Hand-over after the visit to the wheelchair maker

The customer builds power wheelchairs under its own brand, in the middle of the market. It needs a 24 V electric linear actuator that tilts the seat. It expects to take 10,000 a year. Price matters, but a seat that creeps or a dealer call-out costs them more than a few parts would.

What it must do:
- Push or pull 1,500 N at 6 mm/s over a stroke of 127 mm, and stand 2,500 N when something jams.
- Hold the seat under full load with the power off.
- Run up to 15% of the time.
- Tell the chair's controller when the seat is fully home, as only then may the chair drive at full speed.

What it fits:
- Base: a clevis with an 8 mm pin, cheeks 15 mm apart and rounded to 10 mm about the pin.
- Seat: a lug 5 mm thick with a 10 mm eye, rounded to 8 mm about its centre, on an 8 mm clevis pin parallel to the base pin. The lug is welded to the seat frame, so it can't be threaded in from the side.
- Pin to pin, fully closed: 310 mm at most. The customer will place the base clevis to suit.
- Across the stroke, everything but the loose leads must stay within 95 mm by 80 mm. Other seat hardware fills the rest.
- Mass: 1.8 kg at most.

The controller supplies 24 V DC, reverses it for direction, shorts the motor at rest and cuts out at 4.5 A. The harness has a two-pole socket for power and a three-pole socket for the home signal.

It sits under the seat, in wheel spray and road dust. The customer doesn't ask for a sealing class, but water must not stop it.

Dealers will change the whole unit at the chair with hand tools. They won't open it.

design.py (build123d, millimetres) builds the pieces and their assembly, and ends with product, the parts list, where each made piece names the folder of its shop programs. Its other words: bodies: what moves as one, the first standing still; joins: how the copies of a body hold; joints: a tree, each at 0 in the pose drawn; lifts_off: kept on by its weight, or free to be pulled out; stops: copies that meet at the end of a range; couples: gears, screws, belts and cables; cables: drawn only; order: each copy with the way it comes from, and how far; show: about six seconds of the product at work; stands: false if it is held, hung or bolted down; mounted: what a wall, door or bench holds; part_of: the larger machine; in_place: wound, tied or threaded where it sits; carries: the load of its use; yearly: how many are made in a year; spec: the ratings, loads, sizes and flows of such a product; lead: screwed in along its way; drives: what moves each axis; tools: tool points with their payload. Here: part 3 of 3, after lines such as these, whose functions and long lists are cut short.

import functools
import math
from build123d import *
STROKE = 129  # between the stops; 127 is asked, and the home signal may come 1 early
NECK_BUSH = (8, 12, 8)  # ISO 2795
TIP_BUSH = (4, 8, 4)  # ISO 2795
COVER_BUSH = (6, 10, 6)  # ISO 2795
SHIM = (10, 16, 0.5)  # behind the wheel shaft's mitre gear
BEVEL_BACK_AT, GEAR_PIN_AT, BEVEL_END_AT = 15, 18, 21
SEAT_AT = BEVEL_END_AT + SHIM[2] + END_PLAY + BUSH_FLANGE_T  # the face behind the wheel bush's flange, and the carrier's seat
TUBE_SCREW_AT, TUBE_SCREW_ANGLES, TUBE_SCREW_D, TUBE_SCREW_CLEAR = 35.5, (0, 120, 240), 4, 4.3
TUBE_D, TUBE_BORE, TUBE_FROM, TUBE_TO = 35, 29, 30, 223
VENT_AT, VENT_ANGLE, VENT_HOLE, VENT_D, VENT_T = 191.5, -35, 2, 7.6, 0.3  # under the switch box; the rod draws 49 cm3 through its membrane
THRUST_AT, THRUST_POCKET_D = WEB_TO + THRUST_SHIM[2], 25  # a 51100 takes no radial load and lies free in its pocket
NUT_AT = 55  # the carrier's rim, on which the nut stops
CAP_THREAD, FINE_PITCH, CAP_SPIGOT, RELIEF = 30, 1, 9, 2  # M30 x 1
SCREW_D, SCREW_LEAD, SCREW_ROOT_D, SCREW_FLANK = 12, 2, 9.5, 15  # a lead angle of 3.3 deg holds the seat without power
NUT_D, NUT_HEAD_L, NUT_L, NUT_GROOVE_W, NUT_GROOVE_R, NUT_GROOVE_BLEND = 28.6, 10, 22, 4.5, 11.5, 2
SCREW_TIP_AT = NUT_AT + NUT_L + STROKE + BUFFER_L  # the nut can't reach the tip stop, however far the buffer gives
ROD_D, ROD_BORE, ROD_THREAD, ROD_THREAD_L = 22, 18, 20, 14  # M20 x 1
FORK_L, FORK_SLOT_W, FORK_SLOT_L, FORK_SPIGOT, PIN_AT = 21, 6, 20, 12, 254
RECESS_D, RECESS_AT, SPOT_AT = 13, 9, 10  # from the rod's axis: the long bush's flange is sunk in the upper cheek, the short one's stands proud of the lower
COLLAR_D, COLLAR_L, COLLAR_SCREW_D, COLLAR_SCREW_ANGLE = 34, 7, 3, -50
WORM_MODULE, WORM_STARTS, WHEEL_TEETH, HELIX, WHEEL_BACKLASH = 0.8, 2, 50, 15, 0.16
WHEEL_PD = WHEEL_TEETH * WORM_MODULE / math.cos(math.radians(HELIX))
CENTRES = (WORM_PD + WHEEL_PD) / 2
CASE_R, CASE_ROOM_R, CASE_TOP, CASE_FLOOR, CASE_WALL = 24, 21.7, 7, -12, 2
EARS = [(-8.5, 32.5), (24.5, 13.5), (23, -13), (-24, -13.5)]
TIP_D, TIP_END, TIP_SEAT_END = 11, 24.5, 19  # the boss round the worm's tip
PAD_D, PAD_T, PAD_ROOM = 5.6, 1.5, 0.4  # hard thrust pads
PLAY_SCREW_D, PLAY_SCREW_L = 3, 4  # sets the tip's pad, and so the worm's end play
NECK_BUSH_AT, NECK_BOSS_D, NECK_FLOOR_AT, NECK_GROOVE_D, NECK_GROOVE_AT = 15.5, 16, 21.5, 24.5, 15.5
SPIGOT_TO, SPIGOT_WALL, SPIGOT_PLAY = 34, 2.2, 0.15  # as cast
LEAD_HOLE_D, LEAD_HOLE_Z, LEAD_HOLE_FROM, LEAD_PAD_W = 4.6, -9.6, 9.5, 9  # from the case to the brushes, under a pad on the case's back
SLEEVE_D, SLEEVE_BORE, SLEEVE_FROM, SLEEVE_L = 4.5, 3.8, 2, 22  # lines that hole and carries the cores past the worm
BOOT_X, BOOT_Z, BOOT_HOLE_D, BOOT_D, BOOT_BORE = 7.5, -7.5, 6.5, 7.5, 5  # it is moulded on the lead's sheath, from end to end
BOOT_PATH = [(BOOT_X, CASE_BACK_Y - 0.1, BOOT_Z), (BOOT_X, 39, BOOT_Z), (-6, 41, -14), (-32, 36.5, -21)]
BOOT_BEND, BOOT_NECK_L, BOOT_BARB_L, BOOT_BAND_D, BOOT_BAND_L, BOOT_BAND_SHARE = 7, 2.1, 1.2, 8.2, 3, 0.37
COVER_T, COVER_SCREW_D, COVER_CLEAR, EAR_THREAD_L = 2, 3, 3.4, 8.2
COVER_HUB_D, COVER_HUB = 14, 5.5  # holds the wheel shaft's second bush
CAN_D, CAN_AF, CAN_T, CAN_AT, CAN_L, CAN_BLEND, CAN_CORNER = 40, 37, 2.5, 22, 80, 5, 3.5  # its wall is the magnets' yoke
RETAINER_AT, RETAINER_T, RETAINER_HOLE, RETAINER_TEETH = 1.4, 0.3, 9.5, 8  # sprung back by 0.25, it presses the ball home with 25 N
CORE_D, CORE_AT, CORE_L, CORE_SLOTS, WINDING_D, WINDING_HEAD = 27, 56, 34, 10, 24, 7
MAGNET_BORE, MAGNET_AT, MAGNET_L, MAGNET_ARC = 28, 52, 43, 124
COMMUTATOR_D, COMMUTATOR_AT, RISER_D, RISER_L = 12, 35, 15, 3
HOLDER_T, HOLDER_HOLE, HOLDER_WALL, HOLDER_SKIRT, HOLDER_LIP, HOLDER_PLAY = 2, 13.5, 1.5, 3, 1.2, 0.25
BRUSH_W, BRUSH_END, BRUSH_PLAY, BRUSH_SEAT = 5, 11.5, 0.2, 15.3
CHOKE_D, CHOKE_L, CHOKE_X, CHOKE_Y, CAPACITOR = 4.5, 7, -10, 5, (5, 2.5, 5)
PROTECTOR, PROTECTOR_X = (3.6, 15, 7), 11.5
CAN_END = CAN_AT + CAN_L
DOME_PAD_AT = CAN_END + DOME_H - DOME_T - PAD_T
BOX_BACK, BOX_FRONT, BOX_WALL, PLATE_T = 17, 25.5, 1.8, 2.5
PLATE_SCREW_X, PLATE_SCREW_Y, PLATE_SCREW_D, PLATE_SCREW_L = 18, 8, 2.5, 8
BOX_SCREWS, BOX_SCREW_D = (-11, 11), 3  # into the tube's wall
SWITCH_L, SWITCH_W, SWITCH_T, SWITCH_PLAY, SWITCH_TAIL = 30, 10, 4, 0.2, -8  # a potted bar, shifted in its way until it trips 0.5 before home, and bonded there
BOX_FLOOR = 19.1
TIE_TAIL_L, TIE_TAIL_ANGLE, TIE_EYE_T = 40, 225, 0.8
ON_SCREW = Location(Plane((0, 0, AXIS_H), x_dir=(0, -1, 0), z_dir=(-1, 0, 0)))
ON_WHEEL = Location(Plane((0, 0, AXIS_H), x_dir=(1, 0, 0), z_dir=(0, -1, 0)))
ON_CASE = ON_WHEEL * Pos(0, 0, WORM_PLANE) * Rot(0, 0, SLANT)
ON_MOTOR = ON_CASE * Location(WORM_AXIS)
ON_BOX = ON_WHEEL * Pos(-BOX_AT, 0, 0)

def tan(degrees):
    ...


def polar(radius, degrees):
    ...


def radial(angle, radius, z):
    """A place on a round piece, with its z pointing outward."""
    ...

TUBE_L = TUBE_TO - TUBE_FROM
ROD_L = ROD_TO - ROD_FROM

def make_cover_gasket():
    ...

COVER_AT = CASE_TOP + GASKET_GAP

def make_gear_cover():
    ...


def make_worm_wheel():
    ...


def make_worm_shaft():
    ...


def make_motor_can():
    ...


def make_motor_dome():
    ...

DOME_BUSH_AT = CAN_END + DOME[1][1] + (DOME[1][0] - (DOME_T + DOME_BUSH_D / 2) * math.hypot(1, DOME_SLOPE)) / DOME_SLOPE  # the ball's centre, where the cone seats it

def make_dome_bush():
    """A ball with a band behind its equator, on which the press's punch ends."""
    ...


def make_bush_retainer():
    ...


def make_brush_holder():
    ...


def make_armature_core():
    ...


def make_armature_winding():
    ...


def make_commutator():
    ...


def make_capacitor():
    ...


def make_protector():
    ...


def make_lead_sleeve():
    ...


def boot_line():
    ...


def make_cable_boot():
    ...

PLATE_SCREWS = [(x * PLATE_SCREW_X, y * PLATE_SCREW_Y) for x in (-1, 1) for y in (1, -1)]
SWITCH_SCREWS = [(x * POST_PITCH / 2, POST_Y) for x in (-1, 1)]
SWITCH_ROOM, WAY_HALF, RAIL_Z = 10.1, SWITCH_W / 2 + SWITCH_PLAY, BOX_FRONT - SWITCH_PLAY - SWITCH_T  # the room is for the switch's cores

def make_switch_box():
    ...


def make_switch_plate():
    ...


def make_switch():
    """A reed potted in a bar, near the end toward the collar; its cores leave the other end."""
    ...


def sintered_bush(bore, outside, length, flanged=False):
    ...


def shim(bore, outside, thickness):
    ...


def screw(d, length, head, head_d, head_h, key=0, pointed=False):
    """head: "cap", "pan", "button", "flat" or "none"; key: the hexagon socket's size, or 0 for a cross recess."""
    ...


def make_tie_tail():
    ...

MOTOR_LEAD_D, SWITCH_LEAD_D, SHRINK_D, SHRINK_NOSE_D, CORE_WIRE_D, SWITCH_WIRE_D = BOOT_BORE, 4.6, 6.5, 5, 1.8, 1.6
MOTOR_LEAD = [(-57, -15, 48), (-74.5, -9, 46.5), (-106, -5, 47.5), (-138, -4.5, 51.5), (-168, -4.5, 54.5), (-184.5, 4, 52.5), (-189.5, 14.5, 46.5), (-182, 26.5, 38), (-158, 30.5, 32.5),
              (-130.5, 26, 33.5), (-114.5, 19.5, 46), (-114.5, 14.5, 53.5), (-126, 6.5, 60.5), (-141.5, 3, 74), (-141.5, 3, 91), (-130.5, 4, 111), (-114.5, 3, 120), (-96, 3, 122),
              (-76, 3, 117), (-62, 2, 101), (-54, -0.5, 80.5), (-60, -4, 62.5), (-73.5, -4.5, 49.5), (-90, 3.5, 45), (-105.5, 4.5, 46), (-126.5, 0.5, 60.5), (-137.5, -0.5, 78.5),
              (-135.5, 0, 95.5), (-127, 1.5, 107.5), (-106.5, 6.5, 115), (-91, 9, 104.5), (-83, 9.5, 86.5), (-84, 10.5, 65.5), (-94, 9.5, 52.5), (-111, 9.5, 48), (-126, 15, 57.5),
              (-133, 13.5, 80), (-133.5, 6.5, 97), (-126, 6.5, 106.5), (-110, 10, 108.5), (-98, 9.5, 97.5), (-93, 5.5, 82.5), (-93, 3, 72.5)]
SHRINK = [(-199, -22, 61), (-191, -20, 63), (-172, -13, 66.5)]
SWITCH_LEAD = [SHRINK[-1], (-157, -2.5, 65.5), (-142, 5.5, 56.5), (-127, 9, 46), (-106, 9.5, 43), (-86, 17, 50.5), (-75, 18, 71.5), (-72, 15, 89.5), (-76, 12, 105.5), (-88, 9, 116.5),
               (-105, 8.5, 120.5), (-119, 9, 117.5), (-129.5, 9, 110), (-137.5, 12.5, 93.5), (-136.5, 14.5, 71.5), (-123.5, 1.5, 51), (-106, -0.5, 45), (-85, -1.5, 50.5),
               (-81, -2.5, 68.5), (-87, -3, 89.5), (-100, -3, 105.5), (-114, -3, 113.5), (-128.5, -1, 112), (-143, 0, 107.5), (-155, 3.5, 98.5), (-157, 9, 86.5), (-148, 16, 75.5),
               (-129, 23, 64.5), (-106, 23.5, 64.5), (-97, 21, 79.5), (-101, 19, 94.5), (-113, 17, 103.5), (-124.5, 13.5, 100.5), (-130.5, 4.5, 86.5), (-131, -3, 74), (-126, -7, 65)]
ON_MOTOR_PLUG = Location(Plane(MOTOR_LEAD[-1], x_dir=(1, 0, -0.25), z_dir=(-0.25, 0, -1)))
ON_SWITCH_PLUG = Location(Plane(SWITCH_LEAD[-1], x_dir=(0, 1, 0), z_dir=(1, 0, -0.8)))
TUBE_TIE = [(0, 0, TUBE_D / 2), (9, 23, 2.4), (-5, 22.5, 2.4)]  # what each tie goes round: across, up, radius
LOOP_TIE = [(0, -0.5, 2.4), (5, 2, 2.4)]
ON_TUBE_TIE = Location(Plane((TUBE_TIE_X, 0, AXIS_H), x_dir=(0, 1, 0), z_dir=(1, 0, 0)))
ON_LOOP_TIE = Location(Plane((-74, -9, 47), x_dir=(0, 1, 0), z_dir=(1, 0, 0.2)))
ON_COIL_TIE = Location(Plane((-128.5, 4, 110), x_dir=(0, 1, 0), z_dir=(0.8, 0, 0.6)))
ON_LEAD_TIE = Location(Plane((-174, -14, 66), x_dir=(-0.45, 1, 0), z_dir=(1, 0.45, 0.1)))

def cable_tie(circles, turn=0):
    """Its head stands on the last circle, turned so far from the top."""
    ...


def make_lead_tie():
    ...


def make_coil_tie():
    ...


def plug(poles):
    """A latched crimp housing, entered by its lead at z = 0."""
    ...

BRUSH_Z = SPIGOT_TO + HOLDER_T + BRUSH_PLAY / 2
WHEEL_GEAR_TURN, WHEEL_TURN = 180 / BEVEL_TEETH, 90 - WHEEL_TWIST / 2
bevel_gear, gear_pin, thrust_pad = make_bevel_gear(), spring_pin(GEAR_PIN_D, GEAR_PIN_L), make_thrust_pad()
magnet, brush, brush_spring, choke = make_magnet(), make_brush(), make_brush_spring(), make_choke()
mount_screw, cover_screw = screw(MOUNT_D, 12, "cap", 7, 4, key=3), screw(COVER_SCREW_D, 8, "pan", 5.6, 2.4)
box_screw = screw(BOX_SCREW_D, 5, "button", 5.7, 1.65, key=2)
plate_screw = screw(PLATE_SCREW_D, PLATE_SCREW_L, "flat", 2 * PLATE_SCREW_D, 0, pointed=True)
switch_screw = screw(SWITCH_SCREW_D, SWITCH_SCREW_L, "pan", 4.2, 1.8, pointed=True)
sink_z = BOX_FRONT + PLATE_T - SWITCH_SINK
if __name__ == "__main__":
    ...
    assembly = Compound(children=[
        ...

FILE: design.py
        ON_WHEEL * Pos(0, 0, BEVEL_END_AT) * shim(*SHIM),  # Shim-1
        ON_CASE * Rot(0, 0, WHEEL_TURN) * make_worm_wheel(),  # Worm wheel-1
        ON_CASE * Pos(0, 0, CASE_TOP) * make_cover_gasket(),  # Cover gasket-1
        ON_CASE * Pos(0, 0, COVER_AT) * make_gear_cover(),  # Gear cover-1
        ON_CASE * Pos(0, 0, COVER_AT - COVER_HUB) * sintered_bush(*COVER_BUSH),  # Cover bush-1
        *[ON_CASE * Pos(x, y, COVER_AT + COVER_T) * cover_screw for x, y in EARS],  # Cover screw
        ON_CASE * make_cable_boot(),  # Cable boot-1
        ON_MOTOR * Pos(LEAD_HOLE_Z, 0, SLEEVE_FROM) * make_lead_sleeve(),  # Lead sleeve-1
        ON_MOTOR * Pos(0, 0, -TIP_SEAT_END - PAD_T) * thrust_pad,  # Thrust pad-1
        ON_MOTOR * Pos(0, 0, -TIP_SEAT_END - PAD_T - PLAY_SCREW_L) * Rot(180, 0, 0) * screw(PLAY_SCREW_D, PLAY_SCREW_L, "none", 3, 0, key=1.5),  # End play screw-1
        ON_MOTOR * Pos(0, 0, 0.5 - TIP_SEAT_END) * sintered_bush(*TIP_BUSH),  # Tip bush-1
        ON_MOTOR * Pos(0, 0, NECK_BUSH_AT) * sintered_bush(*NECK_BUSH),  # Neck bush-1
        ON_MOTOR * Rot(0, 0, -90) * make_worm_shaft(),  # Worm shaft-1
        ON_MOTOR * Pos(0, 0, CORE_AT) * make_armature_core(),  # Armature core-1
        ON_MOTOR * Pos(0, 0, CORE_AT) * make_armature_winding(),  # Armature winding-1
        ON_MOTOR * Pos(0, 0, COMMUTATOR_AT) * make_commutator(),  # Commutator-1
        ON_MOTOR * Pos(0, 0, SPIGOT_TO) * make_brush_holder(),  # Brush holder-1
        *[ON_MOTOR * Rot(0, 0, a) * Pos(0, 0, BRUSH_Z) * brush for a in (0, 180)],  # Brush
        *[ON_MOTOR * radial(a, BRUSH_END, BRUSH_Z + BRUSH_W / 2) * brush_spring for a in (90, 270)],  # Brush spring
        *[ON_MOTOR * Pos(CHOKE_X, y, SPIGOT_TO + HOLDER_T) * choke for y in (CHOKE_Y, -CHOKE_Y)],  # Choke
        ON_MOTOR * Pos(CHOKE_X - 2, 0, SPIGOT_TO + HOLDER_T) * make_capacitor(),  # Capacitor-1
        ON_MOTOR * Pos(PROTECTOR_X, 0, SPIGOT_TO + HOLDER_T) * make_protector(),  # Protector-1
        ON_MOTOR * Pos(0, 0, CAN_AT) * make_motor_can(),  # Motor can-1
        ON_MOTOR * Pos(0, 0, CAN_END) * make_motor_dome(),  # Motor dome-1
        *[ON_MOTOR * Pos(0, 0, MAGNET_AT) * Rot(0, 0, a - MAGNET_ARC / 2) * magnet for a in (90, 270)],  # Magnet
        ON_MOTOR * Pos(0, 0, DOME_PAD_AT) * thrust_pad,  # Thrust pad-2
        ON_MOTOR * Pos(0, 0, DOME_BUSH_AT) * make_dome_bush(),  # Dome bush-1
        ON_MOTOR * Pos(0, 0, CAN_END + RETAINER_AT) * make_bush_retainer(),  # Bush retainer-1
        ON_BOX * make_switch_box(),  # Switch box-1
        *[ON_BOX * Pos(x, 0, BOX_FLOOR) * box_screw for x in BOX_SCREWS],  # Box screw
        ON_BOX * Pos(0, 0, RAIL_Z) * make_switch(),  # Switch-1
        ON_BOX * Pos(0, 0, BOX_FRONT) * make_switch_plate(),  # Switch plate-1
        *[ON_BOX * Pos(x, y, BOX_FRONT + PLATE_T) * plate_screw for x, y in PLATE_SCREWS],  # Plate screw
        *[ON_BOX * Pos(x, y, sink_z + lift) * switch_screw for (x, y), lift in zip(SWITCH_SCREWS, (TIE_EYE_T, 0))],  # Switch screw
        ON_BOX * Pos(*SWITCH_SCREWS[0], sink_z) * Rot(0, 0, TIE_TAIL_ANGLE) * make_tie_tail(),  # Eye tie-1
        ON_TUBE_TIE * cable_tie(TUBE_TIE),  # Tube tie-1
        ON_LOOP_TIE * cable_tie(LOOP_TIE),  # Loop tie-1
        ON_COIL_TIE * make_coil_tie(),  # Coil tie-1
        ON_LEAD_TIE * make_lead_tie(),  # Lead tie-1
        ON_MOTOR_PLUG * plug(2),  # Motor plug-1
        ON_SWITCH_PLUG * plug(3),  # Switch plug-1
    ])


def at(frame, x=0.0, y=0.0, z=0.0):
    return [round(v, 3) for v in (frame * Pos(x, y, z)).position]


def way(frame, x, y, z):
    return [round(b - a, 6) for a, b in zip(frame.position, (frame * Pos(x, y, z)).position)]


def made(folder, material, finish, **more):
    return {"folder": folder, "material": material, "finish": finish, **more}


def bought(name, material, finish, **more):
    return {"bought": name, "material": material, "finish": finish, **more}


def thread(male, d, pitch, start, end):
    return {"male": male, "d": d, "pitch": pitch, "from": [0, 0, start], "to": [0, 0, end]}


def copies(name, count):
    return [f"{name}-{k + 1}" for k in range(count)]


def put(names, way_in, travel):
    return {"put": [names] if isinstance(names, str) else names, "from": way_in, "travel": travel}


def cable(d, finish, points):
    points = [Vector(*p) for p in points]
    ways = [(b - p).normalized() + (p - a).normalized() if a != p != b else b - a for a, p, b in zip(points[:1] + points, points, points[1:] + points[-1:])]
    return {"d": d, "finish": finish, "through": [["frame", [round(v, 2) for v in p], [round(v, 3) for v in w.normalized()]] for p, w in zip(points, ways)]}


def motor_core(side):
    """From the end of the lead's sheath, through the sleeve, to a choke."""
    beside = side * CORE_WIRE_D / 2
    in_case = [at(ON_CASE, BOOT_X - beside, SHEATH_END + 1.5, BOOT_Z), at(ON_CASE, BOOT_X - beside, SHEATH_END, BOOT_Z), at(ON_CASE, BOOT_X - 3.3 - beside / 2, CENTRES + 0.2 + beside, BOOT_Z - 0.4)]
    in_neck = [at(ON_MOTOR, LEAD_HOLE_Z, beside, SLEEVE_FROM + z) for z in (-0.5, 2, SLEEVE_L / 2, SLEEVE_L - 2, SLEEVE_L + 0.5)]
    return in_case + in_neck + [at(ON_MOTOR, CHOKE_X, side * CHOKE_Y, z) for z in (SPIGOT_TO - 1, SPIGOT_TO + HOLDER_T)]


def brush_wires():
    """One choke to its brush; the other to the protector, and the protector to the second brush."""
    floor, middle, end = SPIGOT_TO + HOLDER_T, (COMMUTATOR_D / 2 + BRUSH_END) / 2, -PROTECTOR[1] / 2
    top = floor + CHOKE_L
    wires = [[(CHOKE_X, CHOKE_Y, top), (CHOKE_X + 1.5, CHOKE_Y + 1, top + 3), (CHOKE_X / 2, 8.5, top + 4.3), (-1.2, middle, top + 2.7), (0, middle, top - 0.3), (0, middle, BRUSH_Z + BRUSH_W)],
             [(CHOKE_X, -CHOKE_Y, top), (CHOKE_X + 1, -CHOKE_Y - 2, top + 2.5), (CHOKE_X / 2, -12, top + 3), (2, -13.5, top + 2.5), (9, -12.5, top), (PROTECTOR_X, end - 2.5, floor + 5), (PROTECTOR_X, end, floor + 5)],
             [(PROTECTOR_X, end, floor + 2), (PROTECTOR_X - 1, end - 2.5, floor + 2.5), (7, end - 2.5, floor + 6), (4.5, -middle, top + 2.3), (1.2, -middle, top + 2.3), (0, -middle, top - 0.3), (0, -middle, BRUSH_Z + BRUSH_W)]]
    return [[at(ON_MOTOR, *p) for p in wire] for wire in wires]


def capacitor_leg(side):
    top = SPIGOT_TO + HOLDER_T + CHOKE_L
    return [at(ON_MOTOR, *p) for p in ((CHOKE_X - 3, side * 0.6, SPIGOT_TO + HOLDER_T + CAPACITOR[2]), (CHOKE_X - 3, side * 0.8, top), (CHOKE_X - 2, side * 2.7, top + 1.6), (CHOKE_X - 0.5, side * (CHOKE_Y - 0.4), top))]


BOOT_LINE, SHEATH_END = boot_line(), BOOT_PATH[0][1] - BOOT_NECK_L - BOOT_BARB_L

SWITCH_WIRES = [[(SWITCH_TAIL, 2, 0), (-6, 2, 0), (-1.9, 6.5, 0), (-1.9, 15, 0), (-2.8, 24, 0), (-4.5, 31, -0.5)],
                [(SWITCH_TAIL, 0, 0), (-5, 0, 0), (0, 5.5, 0), (0, 15, 0), (-0.8, 24, 0), (-2.5, 30.5, 0.5)],
                [(SWITCH_TAIL, -2, 0), (-4, -2, 0), (1.9, 4.5, 0), (1.9, 15, 0), (1.2, 24, 0), (-0.5, 30, -1.3)]]
FRONT, REAR, NEAR, FAR, ABOVE, BELOW = [-1, 0, 0], [1, 0, 0], [0, -1, 0], [0, 1, 0], [0, 0, 1], [0, 0, -1]
DOMEWARD, TIPWARD = way(ON_MOTOR, 0, 0, 1), way(ON_MOTOR, 0, 0, -1)
BLACK_PAINT, BLACK_PLASTIC, BLACK_ANODISED = "#141414 paint", "#141414 plastic", "black anodised"
THRUST_NAME = "thrust ball bearing 51100, 10 x 24 x 9"
ARMATURE_NAME = "wound armature 27 x 34, 10 slots, with commutator, for a 24 V 60 W 4500 rpm DC motor"
THRUST, PEAK_THRUST, SPEED = 1500, 2500, 6

product = {
    "name": "Wheelchair seat-tilt linear actuator",
    "yearly": 10000,
    "part_of": "power wheelchair",
    "stands": False,
    "mounted": ["Rear housing-1"],  # it hangs on two clevis pins, at the rear eye and at the fork, and swings on them
    "pieces": {
        "Rear housing": made("rear_housing", "aluminium A380", BLACK_PAINT),
        "Outer tube": made("outer_tube", "aluminium 6063-T6", BLACK_ANODISED, threads=[thread(False, CAP_THREAD, FINE_PITCH, TUBE_L, TUBE_L - CAP_SPIGOT - 1)]),
        "Bearing carrier": made("bearing_carrier", "aluminium 6061-T6", "aluminium"),
        "Front cap": made("front_cap", "aluminium 6061-T6", BLACK_ANODISED, threads=[thread(True, CAP_THREAD, FINE_PITCH, -CAP_SPIGOT, -RELIEF)]),
        "Front guide": made("front_guide", "phosphor bronze", "bronze"),
        "Lead screw": made("lead_screw", "steel C45", "steel"),
        "Thrust collar": made("thrust_collar", "free-cutting steel 11SMnPb30", "steel"),
        "Tip stop": made("tip_stop", "brass C360", "brass"),
        "Bevel gear": made("bevel_gear", "sintered steel", "steel"),
        "Drive nut": made("drive_nut", "phosphor bronze", "bronze", threads=[thread(True, ROD_THREAD, FINE_PITCH, NUT_L, NUT_HEAD_L + RELIEF)]),
        "Rod": made("rod", "structural steel S355", "chrome", threads=[thread(False, ROD_THREAD, FINE_PITCH, 0, ROD_THREAD_L), thread(False, ROD_THREAD, FINE_PITCH, ROD_L, ROD_L - ROD_THREAD_L)]),
        "End buffer": made("end_buffer", "TPU", "#d9c58a plastic"),  # 55 Shore D
        "Fork": made("fork", "free-cutting steel 11SMnPb30", "blackened steel", threads=[thread(True, ROD_THREAD, FINE_PITCH, -FORK_SPIGOT, -RELIEF)]),
        "Collar": made("collar", "brass C360", "brass"),
        "Gearbox": made("gearbox", "aluminium A380", BLACK_PAINT),
        "Cover gasket": made("cover_gasket", "foam", "black rubber"),  # closed-cell NBR
        "Gear cover": made("gear_cover", "PBT-GF30", BLACK_PLASTIC),
        "Worm wheel": made("worm_wheel", "acetal (POM)", "white plastic"),
        "Wheel shaft": made("wheel_shaft", "steel C45", "steel"),
        "Worm shaft": made("worm_shaft", "steel C45", "steel"),
        "Motor can": made("motor_can", "steel DC01", BLACK_PAINT, set=True),
        "Motor dome": made("motor_dome", "steel DC01", BLACK_PAINT),
        "Dome bush": made("dome_bush", "sintered bronze", "bronze"),
        "Bush retainer": made("bush_retainer", "spring steel", "steel", flexible=True),
        "Thrust pad": made("thrust_pad", "spring steel", "steel"),
        "Brush holder": made("brush_holder", "PA6-GF30 V0", "#e6dfc4 plastic"),
        "Brush spring": made("brush_spring", "stainless steel 304", "stainless steel"),
        "Switch box": made("switch_box", "PA6-GF30", BLACK_PLASTIC),
        "Switch plate": made("switch_plate", "PA6-GF30", BLACK_PLASTIC),
        "Long pin bush": bought("flanged bronze bush 8 x 10 x 16, flange 12 x 1.5, outside e8 for a slip fit", "phosphor bronze", "bronze", grams=4.4),
        "Short pin bush": bought("flanged bronze bush 8 x 10 x 5.5, flange 12 x 1.5, outside r6 for a press fit", "phosphor bronze", "bronze", grams=1.8),
        "Eye bush": bought("wrapped composite bush 8 x 10 x 12", "mild steel strip with sintered bronze and PTFE lining", "tin-plated steel", grams=2.54),
        "Rear bush": bought("sintered bronze bush 6 x 10 x 6", "sintered bronze", "bronze"),
        "Neck bush": bought("sintered bronze bush 8 x 12 x 8", "sintered bronze", "bronze"),
        "Tip bush": bought("sintered bronze bush 4 x 8 x 4", "sintered bronze", "bronze"),
        "Screw bush": bought("sintered bronze bush 10 x 14 x 10", "sintered bronze", "bronze"),
        "Wheel bush": bought("flanged sintered bush 10 x 16 x 10, flange 22 x 3", "sintered bronze", "bronze"),
        "Cover bush": bought("sintered bronze bush 6 x 10 x 6, ISO 2795", "sintered bronze", "bronze"),
        "Thrust housing washer": bought(THRUST_NAME, "bearing steel 100Cr6", "ground steel", grams=7.4),
        "Thrust balls": bought(THRUST_NAME, "bearing steel 100Cr6", "bright steel", grams=5),
        "Thrust shaft washer": bought(THRUST_NAME, "bearing steel 100Cr6", "ground steel", grams=7.6),
        "Gear pin": bought("slotted spring pin ISO 8752 3 x 18, heavy duty, 6.32 kN", "spring steel", "blackened steel"),
        "Clock pin": bought("slotted spring pin ISO 8752 2.5 x 6, heavy duty, 4.38 kN", "spring steel", "blackened steel"),
        "Shim": bought("shim ring 10 x 16 x 0.5, steel, DIN 988", "steel strip, cold rolled", "steel", grams=0.48),
        "Thrust shim": bought("shim ring 17 x 24 x 0.5, steel, DIN 988", "steel strip, cold rolled", "steel", grams=0.88),
        "Wiper": bought("O-ring 22 x 1.5, NBR", "rubber NBR", "black rubber"),
        "Tube seal": bought("O-ring 32 x 1.5, NBR", "rubber NBR", "black rubber"),
        "Pilot seal": bought("O-ring 26 x 1.5, NBR", "rubber NBR", "black rubber"),
        "Vent": bought("vent membrane on a self-adhesive polyester ring 7.6, IP67", "PET", BLACK_PLASTIC, grams=0.02),
        "Magnet": bought("ferrite arc magnet 34.9 x 28 x 43, for a 24 V DC motor's stator", "ferrite", "dark grey", grams=24.5),
        "Armature core": bought(ARMATURE_NAME, "electrical steel M400-50A", "steel", grams=80),
        "Armature winding": bought(ARMATURE_NAME, "copper", "copper", grams=48),
        "Commutator": bought(ARMATURE_NAME, "copper", "copper", grams=6),
        "Brush": bought("copper-graphite brush 5 x 5 x 5.5 with pigtail, 8 A", "carbon graphite", "black", grams=0.6),
        "Choke": bought("suppression choke 4.7 uH 8 A, 4.5 x 7", "ferrite", "copper", grams=0.7),
        "Capacitor": bought("suppression capacitor 100 nF 100 V", "ceramic", "#c9962c plastic", grams=0.2),
        "Protector": bought("bimetal thermal protector 15 x 7 x 3.6, opens at 120 C, 24 V 8 A", "pbt", "white plastic", grams=1),
        "Cable boot": bought("right-angle strain-relief boot, moulded on the 5 mm lead", "rubber CR", "black rubber", grams=1.4),  # as is the lead's sheath: both end in the worm's grease
        "Lead sleeve": bought("stiff polyamide tube 4.5 x 3.8, 22 long", "pa66", "white plastic", grams=0.1),
        "Switch": bought("potted reed switch 30 x 10 x 4 with leads, changeover, 3 W", "pbt", BLACK_PLASTIC, grams=2),
        "Home magnet": bought("disc magnet 5 x 3, neodymium, epoxy-coated", "neodymium iron boron", "dark grey", grams=0.4),
        "Eye tie": bought("cable tie 2.8 wide with screw eye, nylon", "pa66", BLACK_PLASTIC, grams=0.2, flexible=True),
        "Tube tie": bought("cable tie 3.6 x 200, nylon, 180 N", "pa66", BLACK_PLASTIC, grams=0.7, flexible=True),
        "Loop tie": bought("cable tie 3.6 x 140, nylon, 180 N", "pa66", BLACK_PLASTIC, grams=0.3, flexible=True),
        "Coil tie": bought("cable tie 3.6 x 140, nylon, 180 N, on the coil", "pa66", BLACK_PLASTIC, grams=0.4, flexible=True),
        "Lead tie": bought("marker cable tie 3.6 x 140 with a flag 20 x 7, nylon, natural", "pa66", "#d0d0c8 plastic", grams=0.4, flexible=True),
        "Motor plug": bought("keyed crimp plug, 2 poles, 4.2 pitch, 9 A", "pa66", BLACK_PLASTIC, grams=2),
        "Switch plug": bought("keyed crimp plug, 3 poles, 4.2 pitch, 9 A", "pa66", BLACK_PLASTIC, grams=2.5),
        "Stop screw": {"bought": "ISO10642 M4x12"},
        "Tube screw": {"bought": "ISO10642 M4x12", "finish": "blackened steel"},
        "Collar screw": {"bought": "ISO4026 M3x3", "finish": "blackened steel"},
        "End play screw": {"bought": "ISO4026 M3x4", "finish": "blackened steel"},
        "Mount screw": {"bought": "ISO4762 M4x12", "finish": "blackened steel"},
        "Cover screw": {"bought": "ISO7045 M3x8", "finish": "blackened steel"},
        "Box screw": {"bought": "ISO7380 M3x5"},
        "Switch screw": {"bought": "TAPPING 2.2x13", "finish": "zinc steel"},
        "Plate screw": bought("countersunk cross-recessed screw for plastics 2.5 x 8", "steel", "zinc steel", threads=[thread(True, PLATE_SCREW_D, -1.1, -PLATE_SCREW_D / 2, -PLATE_SCREW_L)]),
    },
    "bodies": {
        "frame": ["Rear housing-1"],
        "rod": ["Drive nut-1", "Rod-1", "Fork-1", "Short pin bush-1", "Collar-1", "Home magnet-1", "Collar screw-1"],
        "pin bush": ["Long pin bush-1"],
        "screw": ["Lead screw-1", "Bevel gear-1", "Gear pin-1", "Thrust collar-1", *copies("Thrust shaft washer", 2), "Tip stop-1", "Stop screw-1"],
        "wheel": ["Wheel shaft-1", "Worm wheel-1", "Bevel gear-2", "Gear pin-2", "Shim-1"],
        "rotor": ["Worm shaft-1", "Armature core-1", "Armature winding-1", "Commutator-1"],
        "cage": ["Thrust balls-1"],
        "pull cage": ["Thrust balls-2"],
    },
    "joins": [
        ["Short pin bush-1", "Fork-1", "press"], ["Eye bush-1", "Rear housing-1", "press"],
        ["Rear bush-1", "Rear housing-1", "press"], ["Tube tie-1", "Outer tube-1", "tie"],
        ["Screw bush-1", "Bearing carrier-1", "press"], ["Clock pin-1", "Bearing carrier-1", "press"], ["Front guide-1", "Front cap-1", "press"],
        ["Gear pin-1", "Lead screw-1", "press"], ["Gear pin-1", "Bevel gear-1", "press"], ["Gear pin-2", "Wheel shaft-1", "press"], ["Gear pin-2", "Bevel gear-2", "press"],
        ["Wheel bush-1", "Gearbox-1", "press"], ["Neck bush-1", "Gearbox-1", "press"], ["Tip bush-1", "Gearbox-1", "press"], ["Cable boot-1", "Gearbox-1", "snap"],
        ["Lead sleeve-1", "Gearbox-1", "glue"], ["Cover bush-1", "Gear cover-1", "press"],
        ["Worm wheel-1", "Wheel shaft-1", "overmould"], ["Armature core-1", "Worm shaft-1", "press"], ["Commutator-1", "Worm shaft-1", "press"],
        ["Magnet-1", "Motor can-1", "glue"], ["Magnet-2", "Motor can-1", "glue"], ["Bush retainer-1", "Motor dome-1", "press"], ["Bush retainer-1", "Dome bush-1", "clamp"],
        ["Motor can-1", "Gearbox-1", "stake"],
        ["Motor dome-1", "Motor can-1", "glue"],  # bonded and sealed with the magnets, on one centring mandrel; its flange takes the worm's thrust
        ["Choke-1", "Brush holder-1", "glue"], ["Choke-2", "Brush holder-1", "glue"], ["Capacitor-1", "Brush holder-1", "glue"],
        ["Protector-1", "Brush holder-1", "glue"], ["Thrust pad-2", "Motor dome-1", "glue"], ["Vent-1", "Outer tube-1", "glue"],
        ["Home magnet-1", "Collar-1", "glue"], ["Switch-1", "Switch box-1", "glue"],
        # Anaerobic locker in the three fine threads; the fork is backed off by under half a turn, until the two pins lie parallel.
        ["Drive nut-1", "Rod-1", "glue"], ["Fork-1", "Rod-1", "glue"], ["Front cap-1", "Outer tube-1", "glue"],
        # The can's mouth is bedded in flange sealant on its spigot; all metric screws have sealing locker on their threads and in their countersinks;
        # the leads are soldered to chokes, capacitor and protector. These aren't listed
    ],
    "joints": [
        {"name": "stroke", "type": "slide", "on": "frame", "moves": "rod", "at": at(ON_SCREW, z=TUBE_TO), "axis": FRONT, "range": [0, STROKE]},
        # The long bush is lifted out by hand to let the seat's lug into the slot, and goes back through the lug's eye; the clevis pin's head then keeps it in.
        {"name": "pin bush", "type": "hinge", "on": "rod", "moves": "pin bush", "at": at(ON_SCREW, y=RECESS_AT, z=PIN_AT), "axis": ABOVE, "lifts_off": True},
        {"name": "screw", "type": "hinge", "on": "frame", "moves": "screw", "at": at(ON_SCREW, z=SEAT_AT), "axis": FRONT},
        {"name": "cage", "type": "hinge", "on": "frame", "moves": "cage", "at": at(ON_SCREW, z=THRUST_AT), "axis": FRONT},  # both cages roll round at half the screw's speed
        {"name": "pull cage", "type": "hinge", "on": "frame", "moves": "pull cage", "at": at(ON_SCREW, z=BEVEL_END_AT), "axis": FRONT},
        {"name": "wheel", "type": "hinge", "on": "frame", "moves": "wheel", "at": at(ON_CASE), "axis": NEAR},
        {"name": "rotor", "type": "hinge", "on": "frame", "moves": "rotor", "at": at(ON_MOTOR, z=NECK_BUSH_AT), "axis": DOMEWARD},
    ],
    "stops": [
        {"joint": "stroke", "at": 0, "between": ["Drive nut-1", "Bearing carrier-1"]},
        {"joint": "stroke", "at": STROKE, "between": ["Drive nut-1", "End buffer-1"]},  # the buffer gives for 0.2 s, until the current limit trips
    ],
    "couples": [  # listed from the rod back to the motor; the power runs the other way
        {"follows": "screw", "drive": "stroke", "ratio": -360 / SCREW_LEAD, "between": ["Lead screw-1", "Drive nut-1"]},
        {"follows": "wheel", "drive": "screw", "ratio": -1, "between": ["Bevel gear-2", "Bevel gear-1"]},
        {"follows": "rotor", "drive": "wheel", "ratio": -WHEEL_TEETH / WORM_STARTS, "between": ["Worm shaft-1", "Worm wheel-1"]},
    ],
    # The motor has 0.38 mWb a pole, 1.5 T in the can's wall, 0.039 N m/A and 1.45 ohm: 0.12 N m at 3.5 A and 4400 rpm.
    # Worm, mitres, thread and both thrust bearings are packed with NLGI 2 lithium PAO grease, which suits acetal, NBR and CR.
    # Through 25 : 1 (0.7), the mitre pair (0.85) and the screw (0.35), the rated thrust takes 0.09 N m and 2.8 A, pushing or pulling.
    # The stator is both magnets in the can, the rotor the whole armature
    "drives": [{"joint": "stroke", "by": ["Magnet-1", "Armature core-1"], "rated": THRUST, "peak": PEAK_THRUST, "speed": SPEED, "brake": False}],
    "tools": [{"on": "Fork-1", "at": at(ON_SCREW, z=PIN_AT), "payload_kg": 150}],
    "carries": [{"on": ["Short pin bush-1", "Long pin bush-1"], "newtons": THRUST, "way": REAR}],
    # Supply: one rail, 24 V DC from the chair's controller, which reverses it, shorts the motor at rest and has the fuse and the stop button.
    # It cuts out at 4.5 A, which is the peak thrust (2.8 A at rated thrust, for 15% of the time).
    # Motor: Motor plug, two cores of 1 mm2 in the smooth lead, Cable boot, one Choke in each core with the Capacitor across them, a pigtail to each Brush,
    # the Protector in one of them. Tube tie and Loop tie take a pull at the plug before it reaches the boot.
    # Home switch: it is set to trip 0.5 mm before the stop, where the controller ends the retraction and frees the chair's full speed (24 V, 10 mA);
    # black common, blue make, grey break, in the braided lead to the Switch plug.
    "cables": [
        cable(MOTOR_LEAD_D, "black rubber", [at(ON_CASE, BOOT_X, SHEATH_END, BOOT_Z), *(at(ON_CASE, *BOOT_LINE @ (k / 12)) for k in range(13)), *MOTOR_LEAD]),
        *[cable(CORE_WIRE_D, colour, motor_core(side)) for side, colour in ((1, "red plastic"), (-1, "black plastic"))],
        *[cable(0.8, "copper", wire) for wire in brush_wires()],
        *[cable(0.5, "tin", capacitor_leg(side)) for side in (1, -1)],
        *[cable(SWITCH_WIRE_D, colour, [*(at(ON_BOX, x, y, RAIL_Z + SWITCH_T / 2 + z) for x, y, z in wire), *SHRINK, *SWITCH_LEAD[1:]])
          for wire, colour in zip(SWITCH_WIRES, ("black plastic", "#1673d2 plastic", "#b5b5ad plastic"))],
        cable(SHRINK_NOSE_D, "black rubber", SHRINK[:2]), cable(SHRINK_D, "black rubber", SHRINK[1:]),
        cable(SWITCH_LEAD_D, "#202326 fabric", [*SWITCH_LEAD, at(ON_SWITCH_PLUG, z=4)]),
    ],
    "order": [
        {"group": "dome", "steps": [{"put": ["Motor dome-1"]}, put("Thrust pad-2", TIPWARD, 20), put("Dome bush-1", TIPWARD, 20), put("Bush retainer-1", TIPWARD, 10)]},
        {"group": "can", "steps": [{"put": ["Motor can-1"]}, put("@dome", TIPWARD, 100), put(copies("Magnet", 2), TIPWARD, 80)]},
        # The armature's maker presses core and commutator on this shaft, and then winds and balances it
        {"group": "armature", "steps": [{"put": ["Worm shaft-1"]}, put(["Armature core-1", "Armature winding-1", "Commutator-1"], DOMEWARD, 80)]},
        # A clip holds the brushes back until the commutator is between them
        {"group": "brush gear", "steps": [
            {"put": ["Brush holder-1"]},
            *[{"put": [f"{name}-{k + 1}"], "path": [way(ON_MOTOR, 0, side * reach, 0), way(ON_MOTOR, 0, 0, -12)]} for k, side in enumerate((-1, 1)) for name, reach in (("Brush spring", (BRUSH_END + BRUSH_SEAT) / 2), ("Brush", (COMMUTATOR_D / 2 + BRUSH_END) / 2 - 0.2))],
            put([*copies("Choke", 2), "Capacitor-1", "Protector-1"], DOMEWARD, 20)]},
        {"group": "wheel", "steps": [{"put": ["Wheel shaft-1"]}, put("Worm wheel-1", NEAR, 20)]},  # it is moulded on the shaft's knurl, not pushed on
        {"group": "cover", "steps": [{"put": ["Gear cover-1"]}, put("Cover bush-1", FAR, 10)]},
        # The lead goes in first: its cores are fed through the sleeve from the open case, and soldered while the brush gear is in reach.
        {"group": "gearmotor", "steps": [
            {"put": ["Gearbox-1"]}, put("Wheel bush-1", FAR, 20), put("Thrust pad-1", DOMEWARD, 60), put("Tip bush-1", DOMEWARD, 60), put("Neck bush-1", DOMEWARD, 25),
            put("Cable boot-1", way(ON_CASE, 0, 1, 0), 15), put("Lead sleeve-1", DOMEWARD, 35),
            put("@brush gear", DOMEWARD, 10), put("@armature", DOMEWARD, 75), put("@can", DOMEWARD, 95), put("End play screw-1", TIPWARD, 10),
            {"put": ["@wheel"], "from": NEAR, "travel": 50, "lead": math.pi * WHEEL_PD / tan(HELIX), "at": at(ON_CASE)},
            put("Cover gasket-1", NEAR, 15), put("@cover", NEAR, 15), put(copies("Cover screw", 4), NEAR, 15),
            put("Shim-1", FAR, 15), put("Bevel gear-2", FAR, 15), put("Gear pin-2", way(ON_WHEEL, *polar(1, 90 + WHEEL_GEAR_TURN), 0), 20), put("Pilot seal-1", FAR, 20)]},
        {"group": "carrier", "steps": [{"put": ["Bearing carrier-1"]}, put("Screw bush-1", REAR, 20), put("Clock pin-1", REAR, 10)]},
        {"group": "screw", "steps": [
            {"put": ["Lead screw-1"]}, put("Thrust collar-1", REAR, 75), put(["Thrust shaft washer-1", "Thrust balls-1", "Thrust housing washer-1"], REAR, 75), put("Thrust shim-1", REAR, 65),
            put("@carrier", REAR, 80), put("Thrust shim-2", REAR, 55), put(["Thrust housing washer-2", "Thrust balls-2", "Thrust shaft washer-2"], REAR, 55),
            put("Bevel gear-1", REAR, 45), put("Gear pin-1", ABOVE, 20),
            {"put": ["Drive nut-1"], "from": FRONT, "travel": SCREW_TIP_AT - NUT_AT + 2, "lead": SCREW_LEAD, "at": at(ON_SCREW)},
            put("Tip stop-1", FRONT, 10), put("Stop screw-1", FRONT, 15), put("Rod-1", FRONT, 160)]},
        {"group": "tube", "steps": [{"put": ["Outer tube-1"]}, put("Tube seal-1", REAR, 15), put("Vent-1", way(ON_SCREW, *polar(1, VENT_ANGLE), 0), 5)]},
        {"group": "cap", "steps": [{"put": ["Front cap-1"]}, put("Front guide-1", FRONT, 20), put("Wiper-1", FRONT, 10)]},
        {"group": "collar", "steps": [{"put": ["Collar-1"]}, put("Home magnet-1", NEAR, 10)]},
        {"group": "fork", "steps": [{"put": ["Fork-1"]}, put("Short pin bush-1", BELOW, 10)]},
        # The clock pin finds its notch, and the tube's ribs the nut's grooves and the carrier's slots: then the three screws' holes are in line.
        {"put": ["Rear housing-1"]}, put("Eye bush-1", ABOVE, 15), put("Rear bush-1", FRONT, 70), put("@screw", FRONT, 70), put("@tube", FRONT, 220),
        *[put(f"Tube screw-{k + 1}", way(ON_SCREW, *polar(1, a), 0), 18) for k, a in enumerate(TUBE_SCREW_ANGLES)],
        put("End buffer-1", FRONT, 55), put("@cap", FRONT, 45), put("@collar", FRONT, 12), put("@fork", FRONT, 15),
        put("@gearmotor", NEAR, 30), put(copies("Mount screw", 3), FAR, 45),
        # The collar is fixed before the switch is set to its magnet and bonded
        put("Collar screw-1", way(ON_SCREW, *polar(1, COLLAR_SCREW_ANGLE), 0), 10),
        put("Switch box-1", NEAR, 15), put(copies("Box screw", 2), NEAR, 20), put("Switch-1", NEAR, 15),
        put("Switch plate-1", NEAR, 10), put(copies("Plate screw", 4), NEAR, 15), put("Eye tie-1", NEAR, 10), put(copies("Switch screw", 2), NEAR, 20),
        put("Long pin bush-1", ABOVE, 20),
        put("Motor plug-1", ABOVE, 30), put("Switch plug-1", NEAR, 30), *[{"put": [f"{name} tie-1"], "in_place": "tied"} for name in ("Tube", "Loop", "Coil", "Lead")],
    ],
    "show": [{"move": {"stroke": STROKE}, "seconds": 3}, {"move": {"stroke": 0}, "seconds": 3}],
    "spec": {
        "grams": 1500,
        "volts": 24, "watts": 85,
        "loads": [{"on": "Fork-1", "newtons": PEAK_THRUST, "way": REAR}, {"on": "Fork-1", "newtons": THRUST, "way": FRONT}],
    },
}
